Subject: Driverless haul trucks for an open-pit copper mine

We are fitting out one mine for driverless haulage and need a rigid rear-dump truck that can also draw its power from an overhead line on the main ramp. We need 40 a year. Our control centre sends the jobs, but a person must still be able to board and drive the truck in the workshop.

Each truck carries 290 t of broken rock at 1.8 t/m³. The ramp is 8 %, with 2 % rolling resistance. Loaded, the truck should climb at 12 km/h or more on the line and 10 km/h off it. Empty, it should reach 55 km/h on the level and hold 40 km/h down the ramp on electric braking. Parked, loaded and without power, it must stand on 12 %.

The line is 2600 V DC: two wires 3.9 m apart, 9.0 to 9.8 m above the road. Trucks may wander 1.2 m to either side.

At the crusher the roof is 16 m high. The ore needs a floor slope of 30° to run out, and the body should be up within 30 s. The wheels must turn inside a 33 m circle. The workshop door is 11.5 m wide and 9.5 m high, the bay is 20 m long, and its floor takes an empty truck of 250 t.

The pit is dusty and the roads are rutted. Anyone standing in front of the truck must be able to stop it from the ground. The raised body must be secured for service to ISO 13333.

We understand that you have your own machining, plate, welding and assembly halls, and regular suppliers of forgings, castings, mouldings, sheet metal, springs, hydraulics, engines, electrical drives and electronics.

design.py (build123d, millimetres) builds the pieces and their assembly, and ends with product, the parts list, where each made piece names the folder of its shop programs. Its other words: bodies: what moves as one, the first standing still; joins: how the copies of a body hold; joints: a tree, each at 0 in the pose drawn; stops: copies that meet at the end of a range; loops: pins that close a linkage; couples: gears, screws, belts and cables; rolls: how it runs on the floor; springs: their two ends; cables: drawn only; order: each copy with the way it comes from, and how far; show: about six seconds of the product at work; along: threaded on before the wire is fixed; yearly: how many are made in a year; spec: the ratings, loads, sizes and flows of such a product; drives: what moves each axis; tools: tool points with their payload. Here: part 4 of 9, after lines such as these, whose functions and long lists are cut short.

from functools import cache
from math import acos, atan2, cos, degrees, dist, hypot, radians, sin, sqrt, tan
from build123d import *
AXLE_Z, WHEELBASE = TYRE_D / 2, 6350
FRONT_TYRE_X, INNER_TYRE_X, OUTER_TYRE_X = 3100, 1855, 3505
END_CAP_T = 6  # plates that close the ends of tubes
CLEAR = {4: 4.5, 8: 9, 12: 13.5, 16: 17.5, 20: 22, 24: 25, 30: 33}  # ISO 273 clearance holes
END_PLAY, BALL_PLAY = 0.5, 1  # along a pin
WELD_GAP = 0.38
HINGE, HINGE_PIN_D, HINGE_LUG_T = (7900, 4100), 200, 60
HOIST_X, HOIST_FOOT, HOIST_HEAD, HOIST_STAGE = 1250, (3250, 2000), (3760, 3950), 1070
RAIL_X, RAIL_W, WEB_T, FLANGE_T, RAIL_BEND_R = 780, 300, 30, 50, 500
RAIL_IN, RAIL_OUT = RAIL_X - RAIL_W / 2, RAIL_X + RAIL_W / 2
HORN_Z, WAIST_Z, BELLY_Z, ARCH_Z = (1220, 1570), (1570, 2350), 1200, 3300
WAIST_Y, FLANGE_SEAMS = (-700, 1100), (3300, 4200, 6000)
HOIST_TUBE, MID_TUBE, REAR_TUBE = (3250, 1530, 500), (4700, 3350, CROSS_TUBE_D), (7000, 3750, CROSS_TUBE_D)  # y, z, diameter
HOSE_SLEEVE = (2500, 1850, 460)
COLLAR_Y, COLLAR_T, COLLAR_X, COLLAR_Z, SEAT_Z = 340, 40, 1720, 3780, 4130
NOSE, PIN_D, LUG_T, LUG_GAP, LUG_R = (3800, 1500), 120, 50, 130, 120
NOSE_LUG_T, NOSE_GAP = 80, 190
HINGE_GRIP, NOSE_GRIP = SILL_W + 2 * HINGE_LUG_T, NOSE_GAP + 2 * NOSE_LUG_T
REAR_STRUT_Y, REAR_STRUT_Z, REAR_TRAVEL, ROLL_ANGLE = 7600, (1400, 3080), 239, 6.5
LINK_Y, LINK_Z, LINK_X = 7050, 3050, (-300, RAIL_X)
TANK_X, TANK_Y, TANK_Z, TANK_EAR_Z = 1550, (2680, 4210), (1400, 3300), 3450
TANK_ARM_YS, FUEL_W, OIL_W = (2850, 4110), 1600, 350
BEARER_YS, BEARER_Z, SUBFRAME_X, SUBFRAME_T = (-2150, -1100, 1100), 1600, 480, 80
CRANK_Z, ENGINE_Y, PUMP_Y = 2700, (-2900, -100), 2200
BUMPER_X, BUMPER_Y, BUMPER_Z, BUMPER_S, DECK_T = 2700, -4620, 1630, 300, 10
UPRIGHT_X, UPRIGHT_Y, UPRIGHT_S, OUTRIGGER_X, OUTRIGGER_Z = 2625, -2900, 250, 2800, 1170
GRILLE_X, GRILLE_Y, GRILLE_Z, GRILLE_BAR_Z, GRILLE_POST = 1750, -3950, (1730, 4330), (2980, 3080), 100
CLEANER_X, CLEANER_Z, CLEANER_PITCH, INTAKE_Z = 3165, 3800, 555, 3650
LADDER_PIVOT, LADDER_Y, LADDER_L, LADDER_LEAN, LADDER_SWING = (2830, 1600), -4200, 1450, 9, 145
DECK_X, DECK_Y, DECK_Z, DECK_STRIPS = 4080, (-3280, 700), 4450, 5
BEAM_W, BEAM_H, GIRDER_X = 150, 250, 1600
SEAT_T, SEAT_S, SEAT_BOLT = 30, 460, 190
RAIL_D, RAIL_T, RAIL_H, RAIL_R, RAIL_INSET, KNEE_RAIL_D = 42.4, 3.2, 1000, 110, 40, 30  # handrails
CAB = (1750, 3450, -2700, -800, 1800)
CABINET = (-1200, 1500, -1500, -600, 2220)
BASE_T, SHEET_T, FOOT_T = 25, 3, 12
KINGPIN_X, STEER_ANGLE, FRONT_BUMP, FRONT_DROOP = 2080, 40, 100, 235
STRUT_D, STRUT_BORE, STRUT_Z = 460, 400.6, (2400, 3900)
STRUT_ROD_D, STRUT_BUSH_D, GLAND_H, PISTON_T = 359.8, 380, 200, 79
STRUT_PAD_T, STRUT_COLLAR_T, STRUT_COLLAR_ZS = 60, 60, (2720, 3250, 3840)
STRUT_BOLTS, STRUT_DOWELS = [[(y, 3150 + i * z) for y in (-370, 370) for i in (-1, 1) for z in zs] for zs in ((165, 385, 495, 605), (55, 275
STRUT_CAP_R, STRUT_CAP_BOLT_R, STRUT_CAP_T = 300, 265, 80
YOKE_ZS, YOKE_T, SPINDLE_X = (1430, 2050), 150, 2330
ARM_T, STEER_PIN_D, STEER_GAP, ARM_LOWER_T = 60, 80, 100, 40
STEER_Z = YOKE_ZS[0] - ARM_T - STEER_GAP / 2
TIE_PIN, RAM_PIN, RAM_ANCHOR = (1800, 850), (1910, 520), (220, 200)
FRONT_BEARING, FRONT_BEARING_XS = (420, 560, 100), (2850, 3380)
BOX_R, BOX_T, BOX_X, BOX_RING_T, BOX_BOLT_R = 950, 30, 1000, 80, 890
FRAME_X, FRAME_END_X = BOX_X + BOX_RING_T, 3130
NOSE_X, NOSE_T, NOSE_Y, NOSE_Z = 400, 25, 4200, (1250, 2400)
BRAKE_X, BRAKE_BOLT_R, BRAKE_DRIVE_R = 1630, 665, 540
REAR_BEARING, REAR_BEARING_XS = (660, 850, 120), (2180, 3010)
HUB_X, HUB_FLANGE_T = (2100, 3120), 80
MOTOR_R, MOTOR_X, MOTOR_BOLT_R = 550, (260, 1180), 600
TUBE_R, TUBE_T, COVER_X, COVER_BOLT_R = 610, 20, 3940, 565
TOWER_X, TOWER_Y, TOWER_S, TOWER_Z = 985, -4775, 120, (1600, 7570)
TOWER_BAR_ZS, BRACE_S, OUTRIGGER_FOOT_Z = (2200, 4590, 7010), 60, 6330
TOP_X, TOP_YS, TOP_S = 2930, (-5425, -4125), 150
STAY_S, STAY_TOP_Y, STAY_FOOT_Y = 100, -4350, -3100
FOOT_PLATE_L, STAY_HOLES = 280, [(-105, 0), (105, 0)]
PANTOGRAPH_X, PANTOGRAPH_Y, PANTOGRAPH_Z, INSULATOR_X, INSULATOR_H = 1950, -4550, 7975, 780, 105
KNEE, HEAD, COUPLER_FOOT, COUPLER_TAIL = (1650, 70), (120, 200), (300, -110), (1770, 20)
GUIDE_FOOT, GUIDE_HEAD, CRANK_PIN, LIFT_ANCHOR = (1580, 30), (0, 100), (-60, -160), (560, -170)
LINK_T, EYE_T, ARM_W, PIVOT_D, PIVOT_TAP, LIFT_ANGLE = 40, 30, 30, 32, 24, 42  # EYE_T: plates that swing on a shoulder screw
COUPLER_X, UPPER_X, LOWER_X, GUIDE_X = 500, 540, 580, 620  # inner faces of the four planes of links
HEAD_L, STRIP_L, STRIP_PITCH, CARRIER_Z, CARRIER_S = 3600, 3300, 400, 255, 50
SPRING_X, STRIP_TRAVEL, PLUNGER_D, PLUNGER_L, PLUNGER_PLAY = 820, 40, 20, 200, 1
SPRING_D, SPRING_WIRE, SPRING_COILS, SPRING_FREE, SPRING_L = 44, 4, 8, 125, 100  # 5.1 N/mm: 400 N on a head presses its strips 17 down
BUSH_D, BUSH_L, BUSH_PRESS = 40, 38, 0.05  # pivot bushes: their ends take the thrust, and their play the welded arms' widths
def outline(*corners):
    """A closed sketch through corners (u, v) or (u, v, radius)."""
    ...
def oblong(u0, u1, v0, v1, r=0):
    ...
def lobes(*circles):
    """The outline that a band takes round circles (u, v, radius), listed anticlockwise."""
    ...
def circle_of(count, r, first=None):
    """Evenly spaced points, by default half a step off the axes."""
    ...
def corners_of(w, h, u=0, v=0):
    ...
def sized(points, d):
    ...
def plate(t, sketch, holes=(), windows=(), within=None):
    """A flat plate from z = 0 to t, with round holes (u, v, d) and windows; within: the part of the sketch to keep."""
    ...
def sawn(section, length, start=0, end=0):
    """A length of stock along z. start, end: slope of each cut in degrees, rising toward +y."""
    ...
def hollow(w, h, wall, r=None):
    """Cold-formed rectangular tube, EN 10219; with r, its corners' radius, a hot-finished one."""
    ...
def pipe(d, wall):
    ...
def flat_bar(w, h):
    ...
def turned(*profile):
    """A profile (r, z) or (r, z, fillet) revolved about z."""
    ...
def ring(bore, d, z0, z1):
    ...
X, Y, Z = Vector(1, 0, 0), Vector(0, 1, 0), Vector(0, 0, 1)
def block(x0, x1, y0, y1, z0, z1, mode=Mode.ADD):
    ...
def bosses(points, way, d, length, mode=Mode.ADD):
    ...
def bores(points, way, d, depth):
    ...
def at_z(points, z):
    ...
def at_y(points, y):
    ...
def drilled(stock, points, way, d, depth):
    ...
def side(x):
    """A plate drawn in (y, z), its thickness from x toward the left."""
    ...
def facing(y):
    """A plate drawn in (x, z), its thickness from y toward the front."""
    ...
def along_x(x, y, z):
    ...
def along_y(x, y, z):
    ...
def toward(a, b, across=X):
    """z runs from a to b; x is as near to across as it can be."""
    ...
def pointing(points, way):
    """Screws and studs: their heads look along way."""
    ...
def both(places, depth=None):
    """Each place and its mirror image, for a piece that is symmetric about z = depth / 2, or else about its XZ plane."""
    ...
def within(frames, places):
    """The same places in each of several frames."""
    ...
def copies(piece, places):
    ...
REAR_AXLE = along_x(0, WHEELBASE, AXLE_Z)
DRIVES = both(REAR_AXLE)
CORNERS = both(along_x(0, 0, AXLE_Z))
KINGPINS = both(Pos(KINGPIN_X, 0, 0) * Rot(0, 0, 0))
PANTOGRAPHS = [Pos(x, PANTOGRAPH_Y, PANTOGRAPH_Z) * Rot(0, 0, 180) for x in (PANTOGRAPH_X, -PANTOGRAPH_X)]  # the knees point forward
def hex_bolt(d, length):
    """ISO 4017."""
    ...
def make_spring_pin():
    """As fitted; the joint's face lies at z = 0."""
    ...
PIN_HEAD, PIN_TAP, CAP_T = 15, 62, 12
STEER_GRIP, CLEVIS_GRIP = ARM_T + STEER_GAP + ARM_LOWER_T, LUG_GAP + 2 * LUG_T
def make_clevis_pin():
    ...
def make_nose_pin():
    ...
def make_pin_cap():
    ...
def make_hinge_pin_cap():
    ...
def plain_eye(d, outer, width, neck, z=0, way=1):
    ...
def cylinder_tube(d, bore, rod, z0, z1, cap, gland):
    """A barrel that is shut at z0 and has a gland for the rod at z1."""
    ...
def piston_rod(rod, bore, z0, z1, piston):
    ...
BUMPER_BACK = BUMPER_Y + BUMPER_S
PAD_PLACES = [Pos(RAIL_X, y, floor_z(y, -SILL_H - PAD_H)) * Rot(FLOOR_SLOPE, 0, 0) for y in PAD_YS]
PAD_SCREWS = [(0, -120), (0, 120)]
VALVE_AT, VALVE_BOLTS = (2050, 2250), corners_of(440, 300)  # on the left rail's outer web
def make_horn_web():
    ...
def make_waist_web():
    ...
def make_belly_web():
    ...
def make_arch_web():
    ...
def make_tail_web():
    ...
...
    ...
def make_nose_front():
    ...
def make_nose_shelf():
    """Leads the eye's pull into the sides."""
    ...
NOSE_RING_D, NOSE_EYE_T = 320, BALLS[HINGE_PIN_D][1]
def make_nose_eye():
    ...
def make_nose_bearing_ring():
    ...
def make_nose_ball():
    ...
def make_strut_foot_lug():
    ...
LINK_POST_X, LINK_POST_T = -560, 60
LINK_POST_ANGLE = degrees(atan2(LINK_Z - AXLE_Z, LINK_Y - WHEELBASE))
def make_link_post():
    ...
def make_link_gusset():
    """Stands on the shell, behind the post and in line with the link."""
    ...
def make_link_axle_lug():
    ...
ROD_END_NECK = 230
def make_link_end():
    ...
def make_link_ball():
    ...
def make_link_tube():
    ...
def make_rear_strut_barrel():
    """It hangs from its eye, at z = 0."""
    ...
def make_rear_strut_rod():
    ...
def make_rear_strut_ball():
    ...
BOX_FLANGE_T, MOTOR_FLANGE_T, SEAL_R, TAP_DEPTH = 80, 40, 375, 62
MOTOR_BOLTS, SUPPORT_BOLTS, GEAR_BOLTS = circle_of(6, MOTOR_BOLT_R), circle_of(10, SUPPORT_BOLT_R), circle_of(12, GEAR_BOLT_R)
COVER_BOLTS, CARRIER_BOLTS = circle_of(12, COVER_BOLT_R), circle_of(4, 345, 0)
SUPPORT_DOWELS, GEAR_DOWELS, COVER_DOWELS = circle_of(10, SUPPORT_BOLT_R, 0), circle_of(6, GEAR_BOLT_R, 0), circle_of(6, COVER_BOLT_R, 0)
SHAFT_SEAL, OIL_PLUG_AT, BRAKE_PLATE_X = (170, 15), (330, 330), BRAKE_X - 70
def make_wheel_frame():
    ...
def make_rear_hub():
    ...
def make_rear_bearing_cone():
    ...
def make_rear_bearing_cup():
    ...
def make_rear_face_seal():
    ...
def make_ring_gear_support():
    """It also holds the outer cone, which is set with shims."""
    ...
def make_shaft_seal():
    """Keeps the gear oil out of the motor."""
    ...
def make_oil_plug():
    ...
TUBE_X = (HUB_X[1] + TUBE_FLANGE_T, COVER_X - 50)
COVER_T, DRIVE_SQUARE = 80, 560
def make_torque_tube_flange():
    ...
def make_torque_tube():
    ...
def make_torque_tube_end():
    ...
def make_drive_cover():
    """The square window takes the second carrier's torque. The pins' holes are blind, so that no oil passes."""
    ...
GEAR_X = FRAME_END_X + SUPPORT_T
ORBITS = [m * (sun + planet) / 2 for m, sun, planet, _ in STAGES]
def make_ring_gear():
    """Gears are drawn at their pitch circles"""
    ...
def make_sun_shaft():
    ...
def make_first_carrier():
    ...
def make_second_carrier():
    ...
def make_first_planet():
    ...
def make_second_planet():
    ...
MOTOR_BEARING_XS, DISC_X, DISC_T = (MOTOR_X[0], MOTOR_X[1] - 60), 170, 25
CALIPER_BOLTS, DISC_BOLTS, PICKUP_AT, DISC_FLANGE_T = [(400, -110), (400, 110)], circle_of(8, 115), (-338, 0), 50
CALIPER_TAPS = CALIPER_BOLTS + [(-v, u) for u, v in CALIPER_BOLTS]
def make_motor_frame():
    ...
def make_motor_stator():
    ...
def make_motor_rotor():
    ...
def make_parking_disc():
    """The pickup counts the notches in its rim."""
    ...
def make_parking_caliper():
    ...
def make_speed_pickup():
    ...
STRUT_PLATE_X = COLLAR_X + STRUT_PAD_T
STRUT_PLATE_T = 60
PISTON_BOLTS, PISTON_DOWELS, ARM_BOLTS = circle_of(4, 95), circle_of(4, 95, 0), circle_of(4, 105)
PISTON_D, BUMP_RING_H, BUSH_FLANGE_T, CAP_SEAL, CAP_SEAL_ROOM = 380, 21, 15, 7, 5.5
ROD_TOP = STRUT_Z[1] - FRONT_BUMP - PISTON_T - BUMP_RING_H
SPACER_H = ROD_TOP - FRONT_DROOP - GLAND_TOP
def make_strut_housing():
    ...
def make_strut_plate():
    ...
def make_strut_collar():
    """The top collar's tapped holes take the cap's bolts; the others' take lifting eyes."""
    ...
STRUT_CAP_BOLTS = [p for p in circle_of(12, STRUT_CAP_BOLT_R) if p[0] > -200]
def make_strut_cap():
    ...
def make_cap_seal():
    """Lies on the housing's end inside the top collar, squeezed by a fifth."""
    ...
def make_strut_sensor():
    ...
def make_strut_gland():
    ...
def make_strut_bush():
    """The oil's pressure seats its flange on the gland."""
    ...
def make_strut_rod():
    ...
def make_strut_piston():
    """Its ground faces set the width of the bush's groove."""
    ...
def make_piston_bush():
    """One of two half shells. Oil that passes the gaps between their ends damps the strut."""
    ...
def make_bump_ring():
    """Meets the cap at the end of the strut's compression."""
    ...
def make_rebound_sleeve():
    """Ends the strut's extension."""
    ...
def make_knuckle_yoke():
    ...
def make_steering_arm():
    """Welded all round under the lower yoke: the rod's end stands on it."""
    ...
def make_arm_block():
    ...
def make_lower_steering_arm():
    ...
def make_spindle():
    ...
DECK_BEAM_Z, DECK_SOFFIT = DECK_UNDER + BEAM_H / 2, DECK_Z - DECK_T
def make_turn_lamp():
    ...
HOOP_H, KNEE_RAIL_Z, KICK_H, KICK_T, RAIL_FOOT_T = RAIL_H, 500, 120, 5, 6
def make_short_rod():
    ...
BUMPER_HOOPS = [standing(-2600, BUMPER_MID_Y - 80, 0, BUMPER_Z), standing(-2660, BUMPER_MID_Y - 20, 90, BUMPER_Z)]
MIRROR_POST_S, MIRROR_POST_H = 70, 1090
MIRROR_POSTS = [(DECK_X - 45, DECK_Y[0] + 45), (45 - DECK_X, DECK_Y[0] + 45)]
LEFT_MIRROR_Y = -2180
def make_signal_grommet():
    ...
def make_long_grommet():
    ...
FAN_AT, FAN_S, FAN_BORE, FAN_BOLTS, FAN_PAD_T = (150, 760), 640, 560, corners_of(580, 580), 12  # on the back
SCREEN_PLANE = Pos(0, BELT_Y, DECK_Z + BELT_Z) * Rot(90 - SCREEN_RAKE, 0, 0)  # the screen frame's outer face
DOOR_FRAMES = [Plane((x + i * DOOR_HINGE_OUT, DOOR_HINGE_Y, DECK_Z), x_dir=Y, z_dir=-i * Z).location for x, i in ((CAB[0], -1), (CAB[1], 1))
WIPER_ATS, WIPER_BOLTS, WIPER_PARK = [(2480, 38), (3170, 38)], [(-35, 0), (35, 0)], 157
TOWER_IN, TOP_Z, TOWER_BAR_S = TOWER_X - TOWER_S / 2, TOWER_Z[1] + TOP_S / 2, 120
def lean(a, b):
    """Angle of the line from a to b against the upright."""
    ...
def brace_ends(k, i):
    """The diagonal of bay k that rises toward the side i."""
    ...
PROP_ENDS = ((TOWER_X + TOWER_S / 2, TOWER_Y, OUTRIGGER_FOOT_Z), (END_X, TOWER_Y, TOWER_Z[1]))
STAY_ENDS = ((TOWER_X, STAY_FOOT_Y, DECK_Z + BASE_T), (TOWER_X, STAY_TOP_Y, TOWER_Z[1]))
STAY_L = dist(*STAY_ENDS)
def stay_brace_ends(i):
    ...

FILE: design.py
@cache
def make_tower_bar():
    return sawn(hollow(TOWER_BAR_S, 100, 5), 2 * TOWER_IN)


def make_lower_brace():
    slope = lean(*brace_ends(0, 1)) - 90
    return sawn(hollow(BRACE_S, 30, 3), dist(*brace_ends(0, 1)), slope, slope)


def make_upper_brace():
    slope = lean(*brace_ends(1, 1)) - 90
    return sawn(hollow(BRACE_S, BRACE_S, 4), dist(*brace_ends(1, 1)), slope, slope)


def make_tower_gusset():
    return plate(8, outline((-40, -50), (190, -50), (190, 130), (60, 300), (-40, 300)))


def make_tower_prop():
    return sawn(hollow(80, 80, 5), dist(*PROP_ENDS), lean(*PROP_ENDS) - 90, lean(*PROP_ENDS))


def make_top_beam():
    return sawn(hollow(TOP_S, TOP_S, 6), 2 * TOP_X)


@cache
def make_beam_cap():
    return plate(END_CAP_T, oblong(-TOP_S / 2, TOP_S / 2, -TOP_S / 2, TOP_S / 2, 12))


def make_top_tie():
    return sawn(hollow(TOP_S, TOP_S, 6), TOP_YS[1] - TOP_YS[0] - TOP_S)


def make_stay():
    return sawn(hollow(TOWER_S, STAY_S, 6), STAY_L, -lean(*STAY_ENDS), -lean(*STAY_ENDS))


@cache
def make_foot_plate():
    return plate(BASE_T, oblong(-FOOT_PLATE_L / 2, FOOT_PLATE_L / 2, -80, 80, 15), sized(STAY_HOLES, CLEAR[16]))


def make_stay_pad():
    """Welded under the deck, against its front tie."""
    return plate(BASE_T, oblong(-140, 140, DECK_Y[0] + BEAM_W - STAY_FOOT_Y, 80), sized(STAY_HOLES, 16))


def make_stay_brace():
    slope = lean(*stay_brace_ends(1)) - 90
    return sawn(hollow(50, 80, 4), dist(*stay_brace_ends(1)), slope, slope)


SENSOR_PLATE_Z, SENSOR_BOLTS = TOWER_BAR_ZS[2] + 50, [(-150, -110), (150, -110)]


def make_sensor_shelf():
    return plate(DECK_T, oblong(-230, 230, -150, 60, 15), sized(SENSOR_BOLTS, CLEAR[12]))


def make_wire_sensor():
    with BuildPart() as part:
        block(-240, 240, -140, 60, 0, 420)
        fillet(part.edges().filter_by(Axis.Y), 20)
        bosses(at_y(corners_of(420, 360, 0, 210), -140), -Y, 18, 6)
        bores(at_z(SENSOR_BOLTS, 0), Z, 12, 35)
    return part.part


# ================================================================ pantograph; the main pivot is the origin, y runs toward the knee
BAR_W, BAR_T, INSULATOR_PAD_T = 100, 25, 20
INSULATOR_Z = TOWER_Z[1] + TOP_S + INSULATOR_PAD_T - PANTOGRAPH_Z
BASE_Z = INSULATOR_Z + INSULATOR_H
BASE_TOP = BASE_Z + BAR_T
INSULATOR_YS = [PANTOGRAPH_Y - y for y in TOP_YS]
INSULATORS = [(i * INSULATOR_X, y) for i in (-1, 1) for y in INSULATOR_YS]
BASE_SIDES = [Pos(0, y, BASE_Z) for y in INSULATOR_YS] + [Pos(x, sum(INSULATOR_YS) / 2, BASE_Z) * Rot(0, 0, 90) for x in (INSULATOR_X, -INSULATOR_X)]
BASE_BAR_YS, SHOULDER_L, LOWER_ARM_H, UPPER_ARM_H = (-200, 650), 40, 120, 80
BASE_TUBE, BASE_TUBE_L = (60, 40), 1000  # live: they keep clear of the earthed tower and of the insulators' sheds
REGULATOR_BOLTS = [(-200, 0), (200, 0)]
KNEE_SHAFT, KNEE_SHAFT_D, HEAD_TUBE, HEAD_TUBE_D = (1650, 120), 114.3, (25, 175), 76.1
DIAGONAL_SS, DIAGONAL_RUN = (150, 590, 1030), 380  # along the upper arm, from the knee
STRIP_YS = [HEAD[0] + i * STRIP_PITCH / 2 for i in (-1, 1)]
PLUNGERS = [(i * SPRING_X, y) for y in STRIP_YS for i in (1, -1)]
SPRING_BOX, SPRING_BEAM_T, STRIP_SEAT_T, PLUNGER_BUSH = (60, 100), 10, 30, (25, 40)
STRIP_SEAT_Z = CARRIER_Z - CARRIER_S / 2 - STRIP_SEAT_T
SPRING_Z, PLUNGER_Z, SPRING_BEAM_X = STRIP_SEAT_Z - SPRING_L, STRIP_SEAT_Z - PLUNGER_L, SPRING_X - SPRING_BOX[0] / 2 - SPRING_BEAM_T
PLAY, ARM_INSET = SHOULDER_L - EYE_T, (LINK_T - ARM_W) / 2
LOWER_LINE, UPPER_LINE = ((0, 0), KNEE), (KNEE, HEAD)


def link_frame(a, b):
    """u runs from the pivot a to the pivot b."""
    return Pos(*a) * Rot(0, 0, degrees(atan2(b[1] - a[1], b[0] - a[0])))


def seen_from(line, point):
    p = (link_frame(*line).inverse() * Pos(*point)).position
    return p.X, p.Y


LOWER_L, UPPER_L, LOWER_BLOCK, UPPER_BLOCK = dist(*LOWER_LINE), dist(*UPPER_LINE), (90, 150), (90, 70)


def make_insulator_pad():
    return plate(INSULATOR_PAD_T, oblong(-60, 60, -60, 60, 10), [(0, 0, 16)])


def make_insulator():
    sheds = [p for k in range(3) for p in ((40, 18 + 32 * k), (72, 18 + 32 * k), (72, 28 + 32 * k), (40, 28 + 32 * k))]
    return turned((0, -18), (8, -18), (8, 0), (40, 0), *sheds, (40, INSULATOR_H), (8, INSULATOR_H), (8, INSULATOR_H - 30), (0, INSULATOR_H - 30))


def make_base_bar():
    """The holes take the bolts of the insulators and of the regulator."""
    half, reach = INSULATOR_X - BAR_W / 2, (TOP_YS[1] - TOP_YS[0]) / 2
    return plate(BAR_T, oblong(-half, half, -BAR_W / 2, BAR_W / 2), sized([*REGULATOR_BOLTS, (-reach, 0), (reach, 0)], CLEAR[16]))


def make_base_tube():
    return sawn(hollow(*BASE_TUBE, 4), BASE_TUBE_L)


def make_lift_regulator():
    """The gas spring that lets the head follow the wire, and the valve that holds its pressure."""
    with BuildPart() as part:
        block(-300, 400, -BAR_W / 2, BAR_W / 2, 0, 40)
        bosses([(-330, 0, 115)], X, 170, 580)
        bosses([(-390, 0, 115)], X, 60, 60)
        block(250, 400, -BAR_W / 2, BAR_W / 2, 40, 160)
        bores(at_z(REGULATOR_BOLTS, 0), Z, 16, 30)
    return part.part


def make_base_cheek():
    # The folded head rests on its horn, which takes the shocks of the road off the linkage
    y, rest_z = BASE_BAR_YS[0], HEAD_TUBE[1] - HEAD_TUBE_D / 2
    horn = [(HEAD_TUBE[0] + 45, 30, 20), (HEAD_TUBE[0] + 25, rest_z, 10), (HEAD_TUBE[0] - 25, rest_z, 10), (HEAD_TUBE[0] - 55, 30, 20)]
    edge = outline((y - 45, BASE_TOP), (y + 70, BASE_TOP), (y + 110, -150), (COUPLER_FOOT[0] + 40, -150, 35), (COUPLER_FOOT[0] + 40, -75, 20), *horn, (y - 45, -50))
    return plate(LINK_T, edge, [(0, 0, PIVOT_TAP), (*COUPLER_FOOT, PIVOT_TAP)])


def make_lift_lug():
    y = BASE_BAR_YS[1]
    return plate(LINK_T, lobes((*LIFT_ANCHOR, 35), (y + 45, BASE_Z, 0), (y - 70, BASE_Z, 0)), [(*LIFT_ANCHOR, PIVOT_TAP)])


def make_root_block():
    crank = seen_from(LOWER_LINE, CRANK_PIN)
    return plate(EYE_T, lobes((*crank, 35), (LOWER_BLOCK[0], -LOWER_ARM_H / 2, 0), (LOWER_BLOCK[0], LOWER_ARM_H / 2, 0), (0, 0, 45)), [(0, 0, BUSH_D), (*crank, PIVOT_TAP)])


def make_lower_knee_block():
    guide, end = seen_from(LOWER_LINE, GUIDE_FOOT), LOWER_L - LOWER_BLOCK[1]
    return plate(EYE_T, lobes((*guide, 32), (LOWER_L, 0, 38), (end, LOWER_ARM_H / 2, 0), (end, -LOWER_ARM_H / 2, 0)), [(LOWER_L, 0, BUSH_D), (*guide, PIVOT_TAP)])


def make_lower_arm_tube():
    return sawn(hollow(LOWER_ARM_H, ARM_W, 5), LOWER_L - sum(LOWER_BLOCK))


def make_lower_cross_tube():
    return sawn(pipe(76.1, 4), 2 * (LOWER_X + ARM_INSET))


def make_upper_knee_block():
    tail, shaft = seen_from(UPPER_LINE, COUPLER_TAIL), seen_from(UPPER_LINE, KNEE_SHAFT)
    return plate(LINK_T, lobes((*shaft, 66), (UPPER_BLOCK[0], -UPPER_ARM_H / 2, 0), (UPPER_BLOCK[0], UPPER_ARM_H / 2, 0), (*tail, 32)), [(0, 0, PIVOT_TAP), (*tail, PIVOT_TAP)])


def make_knee_shaft():
    return sawn(pipe(KNEE_SHAFT_D, 4), 2 * UPPER_X)


def make_tip_block():
    end = UPPER_L - UPPER_BLOCK[1]
    return plate(LINK_T, lobes((UPPER_L, 0, 32), (end, UPPER_ARM_H / 2, 0), (end, -UPPER_ARM_H / 2, 0)), [(UPPER_L, 0, PIVOT_TAP)])


def make_upper_arm_tube():
    return sawn(hollow(UPPER_ARM_H, ARM_W, 4), UPPER_L - sum(UPPER_BLOCK))


def make_upper_diagonal():
    span = 2 * (UPPER_X + ARM_INSET)
    slope = -degrees(atan2(DIAGONAL_RUN, span))
    return sawn(pipe(RAIL_D, RAIL_T), hypot(span, DIAGONAL_RUN), slope, slope)


EYE_L = 60


@cache
def make_rod_eye():
    return plate(EYE_T, lobes((0, 0, 31), (EYE_L, -22, 0), (EYE_L, 22, 0)), [(0, 0, BUSH_D)])


def make_coupling_rod():
    return sawn(pipe(33.7, 4), dist(COUPLER_FOOT, COUPLER_TAIL) - 2 * EYE_L)


def make_guide_rod():
    return sawn(pipe(21.3, 2.6), dist(GUIDE_FOOT, GUIDE_HEAD) - 2 * EYE_L)


def shoulder_screw(d, length, thread_d, thread_l, head_d, head, key):
    """ISO 7379."""
    r = (d - 0.05) / 2
    with BuildPart() as part:
        add(turned((0, -length - thread_l), (thread_d / 2, -length - thread_l), (thread_d / 2, -length), (r, -length), (r, 0), (head_d / 2, 0), (head_d / 2, head), (0, head)))
        with BuildSketch(Plane.XY.offset(head)):
            RegularPolygon(key / 2, 6, major_radius=False)
        extrude(amount=2 - key, mode=Mode.SUBTRACT)
    return part.part


@cache
def make_shoulder_screw():
    return shoulder_screw(PIVOT_D, SHOULDER_L, PIVOT_TAP, 27, 45, 18, 14)


@cache
def make_pivot_bush():
    return ring(PIVOT_D + 0.05, BUSH_D + BUSH_PRESS, (EYE_T - BUSH_L) / 2, (EYE_T + BUSH_L) / 2)


def make_head_cheek():
    return plate(EYE_T, lobes((*HEAD, 36), (*HEAD_TUBE, 52), (*GUIDE_HEAD, 32)), [(*HEAD_TUBE, HEAD_TUBE_D + WELD_GAP), (*HEAD, BUSH_D), (*GUIDE_HEAD, PIVOT_TAP)])


def make_head_tube():
    return sawn(pipe(HEAD_TUBE_D, 4), 2 * SPRING_BEAM_X)

def make_spring_beam():
    """Arched, so that a key reaches both pivots of the head."""
    (rear, front), half, (y, z) = STRIP_YS, SPRING_BOX[0] / 2, HEAD_TUBE
    under = ((rear - half, PLUNGER_Z + 20), (rear + half, PLUNGER_Z + 20), (y - 45, z - 48, 15), (y + 25, z - 48, 15), (front - half, PLUNGER_Z + 20), (front + half, PLUNGER_Z + 20))
    return plate(SPRING_BEAM_T, outline(*under, (front + half, SPRING_Z), (y + 90, z - 10, 15), (y + 35, z + 45, 20), (y - 40, z + 45, 20), (rear - half, SPRING_Z)))


def make_spring_box():
    return drilled(sawn(flat_bar(SPRING_BOX[0], SPRING_BOX[0]), SPRING_BOX[1]), [(0, 0, 0)], Z, PLUNGER_BUSH[0], SPRING_BOX[1])


def make_plunger_bush():
    """Its long collar guides the spring, and ends the strip's travel before the spring goes solid.
    The bore is loose and flares in the collar, so that the strip can tilt under a wire that runs off its middle."""
    bore, r, collar = (PLUNGER_D + PLUNGER_PLAY) / 2, (PLUNGER_BUSH[0] + BUSH_PRESS) / 2, SPRING_L - STRIP_TRAVEL
    return turned((bore, -PLUNGER_BUSH[1]), (r, -PLUNGER_BUSH[1]), (r, 0), (15, 0), (15, collar), (PLUNGER_BUSH[0] / 2, collar), (bore, 0))


def make_head_spring():
    return ring(SPRING_D - 2 * SPRING_WIRE, SPRING_D, 0, SPRING_L)


def make_plunger():
    return shoulder_screw(PLUNGER_D, PLUNGER_L, 16, 22, 30, 14, 10)


def make_strip_seat():
    return drilled(sawn(flat_bar(CARRIER_S, CARRIER_S), STRIP_SEAT_T), [(0, 0, 0)], Z, 16, STRIP_SEAT_T)


def make_strip_carrier():
    """The sloped ends lead the wire on."""
    return sawn(hollow(CARRIER_S, CARRIER_S, 2), HEAD_L, 55, -55)


def make_carbon_strip():
    with BuildPart() as part:
        extrude(outline((-STRIP_L / 2, 0), (STRIP_L / 2, 0), (STRIP_L / 2 - 70, 25), (70 - STRIP_L / 2, 25)), amount=25, both=True)
    return part.part


LIFT_L, LIFT_STROKE, LIFT_SPARE = dist(CRANK_PIN, LIFT_ANCHOR), 125, 5  # the head lands on its rest before the piston ends its stroke


def make_lift_barrel():
    with BuildPart() as part:
        plain_eye(PIVOT_D, 62, BUSH_L, 180)
        add(cylinder_tube(76, 63, 32, 170, 170 + 20 + LIFT_STROKE + LIFT_SPARE + 40 + 40, 20, 40))
    return part.part


def make_lift_rod():
    with BuildPart() as part:
        plain_eye(PIVOT_D, 62, BUSH_L, 50, LIFT_L, -1)
        add(piston_rod(32, 63, 190 + LIFT_STROKE, LIFT_L - 45, 40))
    return part.part


# ================================================================ where the moving sub-assemblies stand
def yz(x, point):
    return x, point[0], point[1]


def on_circle(frames, points, z, way=1):
    """Bolts parallel to an axle, their heads looking outward or inward."""
    return within(frames, [Pos(u, v, z) * Rot(0, 90 - 90 * way, 0) for u, v in points])


def sloped(line, x=0, flip=1):
    """A strip whose y runs along a line of the side view."""
    (y0, z0), (y1, z1) = line
    return Pos(x, y0, z0) * Rot(degrees(atan2(z1 - z0, y1 - y0)), 0, 0)


def in_pantographs(xs, place=Pos()):
    """Plates of the linkage, each from its x toward the pantograph's own +x."""
    return within(PANTOGRAPHS, [side(x) * place for x in xs])


def pair(x, t=LINK_T):
    return x, -x - t


def link_tube(line, x, start):
    (y0, z0), (y1, z1) = line
    return toward((x, y0, z0), (x, y1, z1), Z) * Pos(0, 0, start)


def pivot_screws(points):
    """Shoulder screws at (x of the shoulder's end, (y, z), the way the head looks)."""
    return within(PANTOGRAPHS, [Plane((x + way * SHOULDER_L, *p), z_dir=way * X).location for x, p, way in points])


def on_plungers(z, turn=0):
    return within(PANTOGRAPHS, [Pos(*p, z) * Rot(turn, 0, 0) for p in PLUNGERS])


def diagonal(i, s):
    return link_tube(UPPER_LINE, 0, s) * toward((0, -i * (UPPER_X + ARM_INSET), 0), (0, i * (UPPER_X + ARM_INSET), DIAGONAL_RUN), i * X)


COUPLER_LINE, GUIDE_LINE, ARM_PIVOTS = (COUPLER_FOOT, COUPLER_TAIL), (GUIDE_FOOT, GUIDE_HEAD), ((0, 0), KNEE, HEAD)
ROD_EYES = [side(x) * link_frame(*line[::way]) for x, line in ((COUPLER_X + PLAY / 2, COUPLER_LINE), (GUIDE_X, GUIDE_LINE)) for way in (1, -1)]
ARM_EYES = [side(x) * Pos(*p) for p in ARM_PIVOTS for x in pair(LOWER_X + PLAY / 2, EYE_T)]
PIVOTS = [(UPPER_X, p, -1) for p in COUPLER_LINE] + [(i * LOWER_X, p, i) for p in ARM_PIVOTS for i in (1, -1)] + [(GUIDE_X - PLAY / 2, p, 1) for p in (*GUIDE_LINE, LIFT_ANCHOR, CRANK_PIN)]
WEB_PLACES = both([side(RAIL_IN), side(RAIL_OUT - WEB_T)], WEB_T)
FLANGE_PLACES = both(side(RAIL_IN), RAIL_W)
CLEVIS = lambda x: [side(x - LUG_GAP / 2 - LUG_T), side(x + LUG_GAP / 2)]
LINK_LUGS = [facing(LINK_Y - LUG_GAP / 2), facing(LINK_Y + LUG_GAP / 2 + LUG_T)]
LINK_ENDS = [(x, LINK_Y, LINK_Z) for x in LINK_X]
REAR_STRUT_EYES = [(RAIL_X, REAR_STRUT_Y, z) for z in REAR_STRUT_Z]
REAR_STRUTS = both(toward(REAR_STRUT_EYES[1], REAR_STRUT_EYES[0]))
HOIST_EYES = [yz(HOIST_X, HOIST_FOOT), yz(HOIST_X, HOIST_HEAD)]
HOISTS = both(toward(*HOIST_EYES))
RAM_EYES, TIE_EYE = [(*RAM_ANCHOR, STEER_Z), (*RAM_PIN, STEER_Z)], (*TIE_PIN, STEER_Z)
RAMS = both(toward(*RAM_EYES, Z))
STEER_PINS = both([Pos(*RAM_ANCHOR, STEER_Z + STEER_GRIP / 2), Pos(*RAM_PIN, YOKE_ZS[0]), Pos(*TIE_PIN, YOKE_ZS[0])])
CLEVIS_PINS = both([along_x(x + CLEVIS_GRIP / 2, y, z) for x, y, z in REAR_STRUT_EYES]) + [Pos(x, 0, z) * facing(y - CLEVIS_GRIP / 2) for x, y, z in LINK_ENDS]
HOIST_PINS = [both(along_x(x + CLEVIS_GRIP / 2, y, z)) for x, y, z in HOIST_EYES]
NOSE_PIN = [along_x(-NOSE_GRIP / 2 - END_PLAY / 2, *NOSE)]
BODY_PINS = both(along_x(RAIL_X - HINGE_GRIP / 2 - END_PLAY / 2, *HINGE))
pin_caps = lambda pins, grip, lift=0: within(pins, Pos(0, 0, -grip - END_PLAY - lift) * Rot(180, 0, 0))
both_caps = lambda pins, grip, lift=0: within(pins, [Pos(0, 0, -lift) * Rot(180, 0, 0), Pos(0, 0, grip + END_PLAY + lift)])
FRONT_WHEELS = within(CORNERS, Pos(0, 0, FRONT_TYRE_X))
INNER_WHEELS = within(DRIVES, Pos(0, 0, INNER_TYRE_X))
OUTER_WHEELS = within(DRIVES, Pos(0, 0, OUTER_TYRE_X) * Rot(180, 0, 0))
opposed = lambda frames, xs, width: (within(frames, Pos(0, 0, xs[0])), within(frames, Pos(0, 0, xs[1] + width) * Rot(180, 0, 0)))
REAR_BEARINGS, FRONT_BEARINGS = opposed(DRIVES, REAR_BEARING_XS, REAR_BEARING[2]), opposed(CORNERS, FRONT_BEARING_XS, FRONT_BEARING[2])
TANKS = [(-1, FUEL_W), (1, OIL_W)]
on_deck = lambda z=0: Pos(0, 0, DECK_Z + z)
from_below = lambda points, z=DECK_SOFFIT: pointing(at_z(points, z), -Z)
from_above = lambda points, z: pointing(at_z(points, z), Z)
on_cab_sides = lambda out, t: [on_deck() * side(x) for x in (CAB[0] - out - t, CAB[1] + out)]
on_doors = lambda zs: [Pos(0, 0, z) * frame for frame in DOOR_FRAMES for z in zs]
WIPERS = [SCREEN_PLANE * Pos(*p) for p in WIPER_ATS]
DUCT_BENDS = [(i, Vector(i * CLEANER_X, INTAKE_Y, INTAKE_Z)) for i in (1, -1)]
INTAKE_HOSES = both(along_x(ENGINE_X + HOSE_GAP / 2, INTAKE_Y, INTAKE_Z))
SILENCERS = both(Pos(0, EXHAUST_BEND_Y, 0))
LIFTS = within(PANTOGRAPHS, toward(yz(GUIDE_X + EYE_T / 2, LIFT_ANCHOR), yz(GUIDE_X + EYE_T / 2, CRANK_PIN)))
FILLERS = [p for i, w in TANKS for p in pointing([yz(i * (TANK_X + 2 * TANK_END_T + w), FILLER_AT)], i * X)]
CABINET_FAN = along_y(FAN_AT[0], CABINET[3], DECK_Z + FAN_AT[1])
EXHAUST_BENDS = [(i, Vector(i * EXHAUST_X, EXHAUST_BEND_Y, EXHAUST_Z)) for i in (1, -1)]
RIGHT_MIRROR_PLACE = Pos(MIRROR_POSTS[1][0] - MIRROR_POST_S / 2, MIRROR_POSTS[1][1], 0) * Rot(0, 0, 180) * Rot(90, 0, 0)
LEFT_MIRROR_PLACE = Pos(DECK_X + DECK_T, 0, 0) * facing(LEFT_MIRROR_Y)
RIGHT_MIRROR_AT, LEFT_MIRROR_AT = (-4430, MIRROR_POSTS[1][1], 5160), (4990, LEFT_MIRROR_Y, 5290)


if __name__ == "__main__":
    assembly = Compound(children=[
        # ---- frame
        *copies(make_horn_bottom_flange(), FLANGE_PLACES),  # Horn bottom flange
        *copies(make_straight_flange(), both(Pos(RAIL_X, WAIST_Y[0], WAIST_SOFFIT), FLANGE_T)),  # Straight flange
        *copies(make_belly_flange(), FLANGE_PLACES),  # Belly flange
        *copies(make_arch_flange(), FLANGE_PLACES),  # Arch flange
        *copies(make_straight_flange(), both(Pos(RAIL_X, FLANGE_SEAMS[2], RAIL_SOFFIT), FLANGE_T)),  # Straight flange
        *copies(make_axle_beam(), along_x(-RAIL_OUT, -AXLE_BEAM[0] / 2, WAIST_SOFFIT - AXLE_BEAM[1] / 2)),  # Axle beam
        *copies(make_axle_beam_end(), both(along_x(RAIL_OUT, -AXLE_BEAM[0] / 2, WAIST_SOFFIT - AXLE_BEAM[1] / 2), DECK_T)),  # Axle beam end
        *copies(make_horn_web(), WEB_PLACES),  # Horn web
        *copies(make_waist_web(), WEB_PLACES),  # Waist web
        *copies(make_belly_web(), WEB_PLACES),  # Belly web
        *copies(make_arch_web(), WEB_PLACES),  # Arch web
        *copies(make_tail_web(), WEB_PLACES),  # Tail web
        *copies(make_horn_top_flange(), FLANGE_PLACES),  # Horn top flange
        *copies(make_straight_flange(), both(Pos(RAIL_X, WAIST_Y[0], WAIST_Z[1]), FLANGE_T)),  # Straight flange
        *copies(make_riser_flange(), FLANGE_PLACES),  # Riser flange
        *copies(make_tail_top_flange(), FLANGE_PLACES),  # Tail top flange
        *copies(make_hoist_tube(), along_x(DECK_T - TANK_X, *HOIST_TUBE[:2])),  # Hoist tube
        *copies(make_nose_lug(), both(side(NOSE_GAP / 2), NOSE_LUG_T)),  # Nose lug
        *copies(make_cross_tube(), along_x(-RAIL_OUT - 30, *MID_TUBE[:2])),  # Cross tube
        *copies(make_cross_tube(), along_x(-RAIL_OUT - 30, *REAR_TUBE[:2])),  # Cross tube
        *copies(make_hoist_tube_cap(), both(along_x(TANK_X - DECK_T, *HOIST_TUBE[:2]))),  # Hoist tube cap
        *copies(make_cross_tube_cap(), both(along_x(RAIL_OUT + 30, *REAR_TUBE[:2]))),  # Cross tube cap
        *copies(make_tail_saddle(), both(side(TAIL_SADDLE_X), TAIL_PLATE_T)),  # Tail saddle
        *copies(make_tail_plate(), along_y(0, TAIL_PLATE_Y, REAR_TUBE[1])),  # Tail plate
        *copies(make_hose_sleeve(), both(along_x(RAIL_X - SLEEVE_L / 2, *HOSE_SLEEVE[:2]))),  # Hose sleeve
        *copies(make_hinge_boss(), both(along_x(RAIL_X - BOSS_L / 2, *HINGE))),  # Hinge boss
        *copies(make_hoist_foot_lug(), both(CLEVIS(HOIST_X), LUG_T)),  # Hoist foot lug
        *copies(make_strut_top_lug(), both(CLEVIS(RAIL_X), LUG_T)),  # Strut top lug
        *copies(make_link_frame_lug(), LINK_LUGS),  # Link frame lug
        *copies(make_anchor_plate(), [Pos(0, 0, STEER_Z + z) for z in pair(STEER_GAP / 2, ANCHOR_T)]),  # Anchor plate
        *copies(make_engine_bearer(), [Pos(0, y, BEARER_Z) for y in BEARER_YS]),  # Engine bearer
        *copies(make_pump_bracket(), along_y(0, PUMP_Y - PUMP_PLATE_T, CRANK_Z)),  # Pump bracket
        *copies(make_collar_cheek(), both([facing(COLLAR_T - COLLAR_Y), facing(COLLAR_Y)], COLLAR_T)),  # Collar cheek
        *copies(make_collar_inner_wall(), both(side(RAIL_OUT), COLLAR_WALL_T)),  # Collar inner wall
        *copies(make_collar_soffit(), both(Plane(COLLAR_SLOPE[0], x_dir=Y, z_dir=Y.cross(Vector(COLLAR_SLOPE[1]) - Vector(COLLAR_SLOPE[0]))).location * Pos(0, 0, -COLLAR_WALL_T), COLLAR_WALL_T)),  # Collar soffit
        *copies(make_collar_beam(), along_x(-COLLAR_X, 0, COLLAR_Z + COLLAR_BEAM_H / 2)),  # Collar beam
        *copies(make_strut_pad(), both(side(COLLAR_X), STRUT_PAD_T)),  # Strut pad
        *copies(make_rear_seat(), both(Pos(*SEATS[1], SEAT_Z), SEAT_T)),  # Rear seat
        *copies(make_accumulator_pad(), [Pos(0, 0, z) * facing(COLLAR_Y + 25) for z in ACCUMULATOR_ZS]),  # Accumulator pad
        *copies(make_cross_tube_cap(), both(along_x(RAIL_OUT + 30, *MID_TUBE[:2]))),  # Cross tube cap
        *copies(make_valve_pad(), along_x(RAIL_OUT, *VALVE_AT)),  # Valve pad
        *copies(make_bracket_arm(), both([along_x(RAIL_OUT, y, TANK_EAR_Z) for y in TANK_ARM_YS])),  # Bracket arm
        *copies(make_tank_pad(), both([along_x(TANK_X - TANK_PAD_T, y, TANK_EAR_Z) for y in TANK_ARM_YS])),  # Tank pad
        *copies(make_front_cross_member(), along_x(-RAIL_IN, UPRIGHT_Y + BUMPER_S / 2, OUTRIGGER_Z + BUMPER_S / 2)),  # Front cross member
        *copies(make_outrigger(), both(along_x(RAIL_OUT, UPRIGHT_Y + BUMPER_S / 2, OUTRIGGER_Z + BUMPER_S / 2))),  # Outrigger
        *copies(make_bumper(), along_x(-BUMPER_X, BUMPER_MID_Y, BUMPER_MID_Z)),  # Bumper
        *copies(make_box_end(), both([along_x(BUMPER_X, BUMPER_MID_Y, BUMPER_MID_Z), along_x(OUTRIGGER_X, UPRIGHT_Y + BUMPER_S / 2, OUTRIGGER_Z + BUMPER_S / 2)], DECK_T)),  # Box end
        *copies(make_tow_eye(), both(side(RAIL_OUT - LUG_T), LUG_T)),  # Tow eye
        *copies(make_tower_pad(), both(Pos(TOWER_X, 0, FOOT_Z) * facing(BUMPER_Y), 30)),  # Tower pad
        *copies(make_upright(), both(Pos(UPRIGHT_X, UPRIGHT_Y + UPRIGHT_S / 2, UPRIGHT_FOOT_Z))),  # Upright
        *copies(make_shield(), both(facing(UPRIGHT_Y), DECK_T)),  # Shield
        *copies(make_front_seat(), both(Pos(*SEATS[0], SEAT_Z), SEAT_T)),  # Front seat
        *copies(make_platform(), both(Pos(0, 0, PLATFORM_Z), DECK_T)),  # Platform
        *copies(make_radiator_side(), both(side(GRILLE_X), DECK_T)),  # Radiator side
        *copies(make_ladder_stile(), [Pos(SIDE_LADDER_X, y, BUMPER_Z) for y in SIDE_LADDER_YS]),  # Ladder stile
        *copies(make_ladder_rung(), [along_y(SIDE_LADDER_X, SIDE_LADDER_YS[0] + 6, BUMPER_Z + RUNG_PITCH * (k + 1)) for k in range(RUNGS)]),  # Ladder rung
        *copies(make_ladder_bracket(), [Pos(0, 0, z) * facing(y + 6) for y in SIDE_LADDER_YS for z in (1900, 2600, 3450, 4100)]),  # Ladder bracket
        *copies(make_bracket_arm(), along_y(BUMPER_X - 100, BUMPER_BACK, PLATFORM_Z - 125)),  # Bracket arm
        *copies(make_ladder_cheek(), facing(LADDER_Y - LADDER_HALF - PLAY / 2)),  # Ladder cheek
        *copies(make_actuator_bracket(), facing(LADDER_Y + LADDER_HALF + ACTUATOR_Z)),  # Actuator bracket
        *copies(make_ladder_guard(), facing(GUARD_Y)),  # Ladder guard
        *copies(make_short_rod(), along_x(GUARD_X + KNEE_RAIL_D / 2, GUARD_Y, GUARD_ZS[0])),  # Short rod
        *copies(make_short_rod(), within(BUMPER_HOOPS, along_x(RAIL_D / 2, KNEE_RAIL_Z, 0))),  # Short rod
        *copies(make_hinge_bush(), both(along_x(RAIL_X - BOSS_L / 2, *HINGE))),  # Hinge bush
        *copies(make_rear_radar(), along_y(0, TAIL_PLATE_Y + TAIL_PLATE_T, REAR_TUBE[1])),  # Rear radar
        *copies(make_turn_lamp(), both(along_y(TAIL_LAMP_X, TAIL_PLATE_Y + TAIL_PLATE_T, REAR_TUBE[1]))),  # Turn lamp
        *copies(make_body_pad(), both(PAD_PLACES)),  # Body pad
        *copies(hex_bolt(16, 45), within(both(PAD_PLACES), [Pos(*p, 15) for p in PAD_SCREWS])),  # Bolt M16x45
        # ---- rear axle
        *copies(make_rear_box_shell(), REAR_AXLE * Pos(0, 0, -BOX_X)),  # Rear box shell
        *copies(make_air_hood(), REAR_AXLE * Pos(0, 0, -HOOD_X)),  # Air hood
        *copies(make_hood_side(), [REAR_AXLE * Pos(0, 0, x) for x in pair(HOOD_X, SHEET_T)]),  # Hood side
        *copies(make_box_rib(), within(DRIVES, Pos(0, 0, RAIL_X - BOX_RIB_T / 2))),  # Box rib
        *copies(make_front_box_shell(), REAR_AXLE * Pos(0, 0, -BOX_X)),  # Front box shell
        *copies(make_box_ring(), within(DRIVES, Pos(0, 0, BOX_X))),  # Box ring
        *copies(make_nose_side(), both(side(NOSE_X), NOSE_T)),  # Nose side
        *copies(make_nose_shelf(), [Pos(0, 0, z) for z in NOSE_SHELF_ZS]),  # Nose shelf
        *copies(make_nose_plate(), sloped(NOSE_ROOF)),  # Nose plate
        *copies(make_nose_plate(), sloped(NOSE_KEEL) * Pos(0, 0, -NOSE_T)),  # Nose plate
        *copies(make_nose_front(), facing(NOSE_Y)),  # Nose front
        *copies(make_nose_eye(), side(-NOSE_EYE_T / 2)),  # Nose eye
        *copies(make_strut_foot_lug(), both(CLEVIS(RAIL_X), LUG_T)),  # Strut foot lug
        *copies(make_link_post(), side(LINK_POST_X)),  # Link post
        *copies(make_link_gusset(), REAR_AXLE * Rot(0, 0, LINK_POST_ANGLE) * Rot(90, 0, 0) * Pos(0, 0, -LUG_T / 2)),  # Link gusset
        *copies(make_link_axle_lug(), LINK_LUGS),  # Link axle lug
        *copies(make_signal_grommet(), pointing([(x, WHEELBASE - HOOD_HALF + SHEET_T, AXLE_Z + z) for x, z in HOOD_PORTS], Y)),  # Signal grommet
        *copies(make_long_grommet(), pointing([(i * NOSE_PORT_X, NOSE_Y - NOSE_FRONT_T, z) for i in (1, -1) for z in NOSE_PORT_ZS], -Y)),  # Long grommet
        *copies(make_nose_bearing_ring(), Pos(0, *NOSE)),  # Nose bearing ring
        *copies(make_nose_ball(), Pos(0, *NOSE)),  # Nose ball
        *copies(make_wheel_frame(), DRIVES),  # Wheel frame
        *copies(make_motor_frame(), DRIVES),  # Motor frame
        *copies(make_motor_stator(), DRIVES),  # Motor stator
        *copies(make_motor_rotor(), DRIVES),  # Motor rotor
        *copies(hex_bolt(24, 90), on_circle(DRIVES, MOTOR_BOLTS, FRAME_X - MOTOR_FLANGE_T, -1)),  # Bolt M24x90
        *copies(make_speed_pickup(), on_circle(DRIVES, [PICKUP_AT], MOTOR_X[0], -1)),  # Speed pickup
        *copies(make_parking_disc(), within(DRIVES, Pos(0, 0, DISC_X))),  # Parking disc
        *copies(hex_bolt(30, 70), on_circle(DRIVES, DISC_BOLTS, DISC_X, -1)),  # Bolt M30x70
        *copies(make_parking_caliper(), within(DRIVES, [Rot(0, 0, turn) for turn in (0, 90)])),  # Parking caliper
        *copies(hex_bolt(16, 60), on_circle(DRIVES, CALIPER_TAPS, MOTOR_X[0] - 25, -1)),  # Bolt M16x60
        *copies(make_spring_pin(), on_circle(DRIVES, BRAKE_DOWELS, BRAKE_X)),  # Spring pin
        *copies(make_brake_housing(), within(DRIVES, Pos(0, 0, BRAKE_X))),  # Brake housing
        *copies(make_rear_brake_discs(), within(DRIVES, Pos(0, 0, BRAKE_X))),  # Rear brake discs
        *copies(hex_bolt(24, 90), on_circle(DRIVES, BRAKE_BOLTS, BRAKE_X + BRAKE_FLANGE_T)),  # Bolt M24x90
        *copies(make_spring_pin(), on_circle(DRIVES, BRAKE_DRIVE_DOWELS, HUB_X[0])),  # Spring pin
        *copies(make_rear_face_seal(), within(DRIVES, Pos(0, 0, HUB_X[0] + 5))),  # Rear face seal
        *copies(make_rear_bearing_cone(), REAR_BEARINGS[0]),  # Rear bearing cone
        *copies(make_rear_bearing_cup(), REAR_BEARINGS[0]),  # Rear bearing cup
        *copies(make_rear_hub(), DRIVES),  # Rear hub
        *copies(hex_bolt(24, 130), on_circle(DRIVES, BRAKE_DRIVE_BOLTS, HUB_X[0] + HUB_FLANGE_T)),  # Bolt M24x130
        *copies(make_rear_bearing_cone(), REAR_BEARINGS[1]),  # Rear bearing cone
        *copies(make_rear_bearing_cup(), REAR_BEARINGS[1]),  # Rear bearing cup
        *copies(make_spring_pin(), on_circle(DRIVES, SUPPORT_DOWELS, FRAME_END_X)),  # Spring pin
        *copies(make_ring_gear_support(), within(DRIVES, Pos(0, 0, FRAME_END_X))),  # Ring gear support
        *copies(make_shaft_seal(), within(DRIVES, Pos(0, 0, GEAR_X - SHAFT_SEAL[1]))),  # Shaft seal
        *copies(make_spring_pin(), on_circle(DRIVES, GEAR_DOWELS, GEAR_X)),  # Spring pin
        *copies(hex_bolt(24, 110), on_circle(DRIVES, SUPPORT_BOLTS, GEAR_X)),  # Bolt M24x110
        *copies(make_ring_gear(), DRIVES),  # Ring gear
        *copies(make_sun_shaft(), DRIVES),  # Sun shaft
        *copies(make_first_carrier(), DRIVES),  # First carrier
        *copies(make_first_planet(), within(DRIVES, [Pos(*p) for p in circle_of(3, ORBITS[0], 0)])),  # First planet
        *copies(make_second_carrier(), DRIVES),  # Second carrier
        *copies(make_second_planet(), within(DRIVES, [Pos(*p) for p in circle_of(3, ORBITS[1], 0)])),  # Second planet
        *copies(hex_bolt(24, 90), on_circle(DRIVES, GEAR_BOLTS, GEAR_X + 40)),  # Bolt M24x90
        *copies(make_torque_tube_flange(), within(DRIVES, Pos(0, 0, HUB_X[1]))),  # Torque tube flange
        *copies(make_torque_tube(), within(DRIVES, Pos(0, 0, TUBE_X[0]))),  # Torque tube
        *copies(make_torque_tube_end(), within(DRIVES, Pos(0, 0, TUBE_X[1]))),  # Torque tube end
        *copies(hex_bolt(24, 110), on_circle(DRIVES, TUBE_BOLTS, TUBE_X[0])),  # Bolt M24x110
        *copies(make_spring_pin(), on_circle(DRIVES, COVER_DOWELS, COVER_X)),  # Spring pin
        *copies(make_drive_cover(), within(DRIVES, Pos(0, 0, COVER_X))),  # Drive cover
        *copies(hex_bolt(24, 110), on_circle(DRIVES, COVER_BOLTS + CARRIER_BOLTS, COVER_X + COVER_T)),  # Bolt M24x110
        *copies(make_oil_plug(), on_circle(DRIVES, [OIL_PLUG_AT], COVER_X + COVER_T)),  # Oil plug
        *copies(hex_bolt(30, 130), on_circle(DRIVES, BOX_BOLTS, FRAME_X + BOX_FLANGE_T)),  # Bolt M30x130
        *copies(make_hatch_screen(), REAR_AXLE * Pos(0, 0, -BOX_X)),  # Hatch screen
        *copies(hex_bolt(16, 30), [REAR_AXLE * Rot(0, 0, a) * along_x(BOX_R + 6, 0, z) for a, z in HATCH_BOLTS]),  # Bolt M16x30
        *copies(make_nose_pin(), NOSE_PIN),  # Nose pin
        *copies(make_hinge_pin_cap(), both_caps(NOSE_PIN, NOSE_GRIP)),  # Hinge pin cap
        *copies(hex_bolt(24, 60), both_caps(NOSE_PIN, NOSE_GRIP, CAP_T)),  # Bolt M24x60
        # ---- side link
        *copies(make_link_tube(), along_x(LINK_X[0] + ROD_END_NECK, LINK_Y, LINK_Z)),  # Link tube
        *copies(make_link_end(), toward(*LINK_ENDS, Y)),  # Link end
        *copies(make_link_ball(), toward(*LINK_ENDS, Y)),  # Link ball
        *copies(make_link_end(), toward(*LINK_ENDS[::-1], Y)),  # Link end
        *copies(make_link_ball(), toward(*LINK_ENDS[::-1], Y)),  # Link ball
        *copies(make_rear_strut_barrel(), REAR_STRUTS),  # Rear strut barrel
        *copies(make_rear_strut_rod(), REAR_STRUTS),  # Rear strut rod
        *copies(make_rear_strut_ball(), both(Pos(REAR_STRUT_EYES[1]))),  # Rear strut ball

        *copies(make_rear_strut_ball(), both(Pos(REAR_STRUT_EYES[0]))),  # Rear strut ball
        *copies(make_clevis_pin(), CLEVIS_PINS),  # Clevis pin
        *copies(make_pin_cap(), pin_caps(CLEVIS_PINS, CLEVIS_GRIP)),  # Pin cap
        *copies(hex_bolt(24, 60), pin_caps(CLEVIS_PINS, CLEVIS_GRIP, CAP_T)),  # Bolt M24x60
        *copies(make_spring_pin(), both([along_x(STRUT_PLATE_X, y, z) for y, z in STRUT_DOWELS])),  # Spring pin
        # ---- front corner
        *copies(make_strut_plate(), both(side(STRUT_PLATE_X), STRUT_PLATE_T)),  # Strut plate
        *copies(make_strut_collar(), both([Pos(KINGPIN_X, 0, z) for z in STRUT_COLLAR_ZS[:2]], STRUT_COLLAR_T)),  # Strut collar
        *copies(make_strut_collar(), both(Pos(KINGPIN_X, 0, STRUT_COLLAR_ZS[2]), STRUT_COLLAR_T)),  # Strut collar
        *copies(make_strut_housing(), within(KINGPINS, Pos(0, 0, STRUT_Z[0]))),  # Strut housing
        *copies(make_strut_gland(), within(KINGPINS, Pos(0, 0, STRUT_Z[0]))),  # Strut gland
        *copies(make_strut_bush(), within(KINGPINS, Pos(0, 0, STRUT_Z[0]))),  # Strut bush
        *copies(make_strut_rod(), within(KINGPINS, Pos(0, 0, YOKE_ZS[0]))),  # Strut rod
        *copies(make_spring_pin(), within(KINGPINS, from_above(PISTON_DOWELS, ROD_TOP))),  # Spring pin
        *copies(make_strut_piston(), within(KINGPINS, Pos(0, 0, ROD_TOP))),  # Strut piston
        *copies(make_rebound_sleeve(), within(KINGPINS, Pos(0, 0, ROD_TOP - SPACER_H))),  # Rebound sleeve
        *copies(make_bump_ring(), within(KINGPINS, Pos(0, 0, ROD_TOP + PISTON_T))),  # Bump ring
        *copies(make_piston_bush(), within(KINGPINS, [Pos(0, 0, ROD_TOP) * Rot(0, 0, turn) for turn in (0, 180)])),  # Piston bush
        *copies(hex_bolt(24, 130), within(KINGPINS, from_above(PISTON_BOLTS, ROD_TOP + PISTON_T))),  # Bolt M24x130
        *copies(make_cap_seal(), within(KINGPINS, Pos(0, 0, STRUT_Z[1] - CAP_SEAL_ROOM))),  # Cap seal
        *copies(make_strut_cap(), both(Pos(KINGPIN_X, 0, STRUT_Z[1]), STRUT_CAP_T)),  # Strut cap
        *copies(hex_bolt(30, 130), within(KINGPINS, from_above(STRUT_CAP_BOLTS, STRUT_Z[1] + STRUT_CAP_T))),  # Bolt M30x130
        *copies(make_strut_sensor(), within(KINGPINS, Pos(0, 0, STRUT_Z[1] + STRUT_CAP_T))),  # Strut sensor
        *copies(make_spindle(), CORNERS),  # Spindle
        *copies(make_knuckle_yoke(), both([Pos(KINGPIN_X, 0, z) for z in YOKE_ZS], YOKE_T)),  # Knuckle yoke
        *copies(make_steering_arm(), both(Pos(KINGPIN_X, 0, YOKE_ZS[0] - ARM_T), ARM_T)),  # Steering arm
        *copies(make_arm_block(), both(Pos(KINGPIN_X, 0, STEER_Z - STEER_GAP / 2), STEER_GAP)),  # Arm block
        *copies(make_lower_steering_arm(), both(Pos(KINGPIN_X, 0, STEER_Z - STEER_GAP / 2 - ARM_LOWER_T), ARM_LOWER_T)),  # Lower steering arm
        *copies(hex_bolt(24, 110), within(KINGPINS, from_below(ARM_BOLTS, YOKE_ZS[0] - ARM_T))),  # Bolt M24x110
        *copies(make_spring_pin(), on_circle(CORNERS, BRAKE_DOWELS, FRONT_BRAKE_X)),  # Spring pin
        *copies(make_brake_housing(), within(CORNERS, Pos(0, 0, FRONT_BRAKE_X))),  # Brake housing
        *copies(make_front_brake_discs(), within(CORNERS, Pos(0, 0, FRONT_BRAKE_X))),  # Front brake discs
        *copies(hex_bolt(24, 90), on_circle(CORNERS, BRAKE_BOLTS, FRONT_BRAKE_X + BRAKE_FLANGE_T)),  # Bolt M24x90
        *copies(make_spring_pin(), on_circle(CORNERS, BRAKE_DRIVE_DOWELS, FRONT_HUB_X)),  # Spring pin
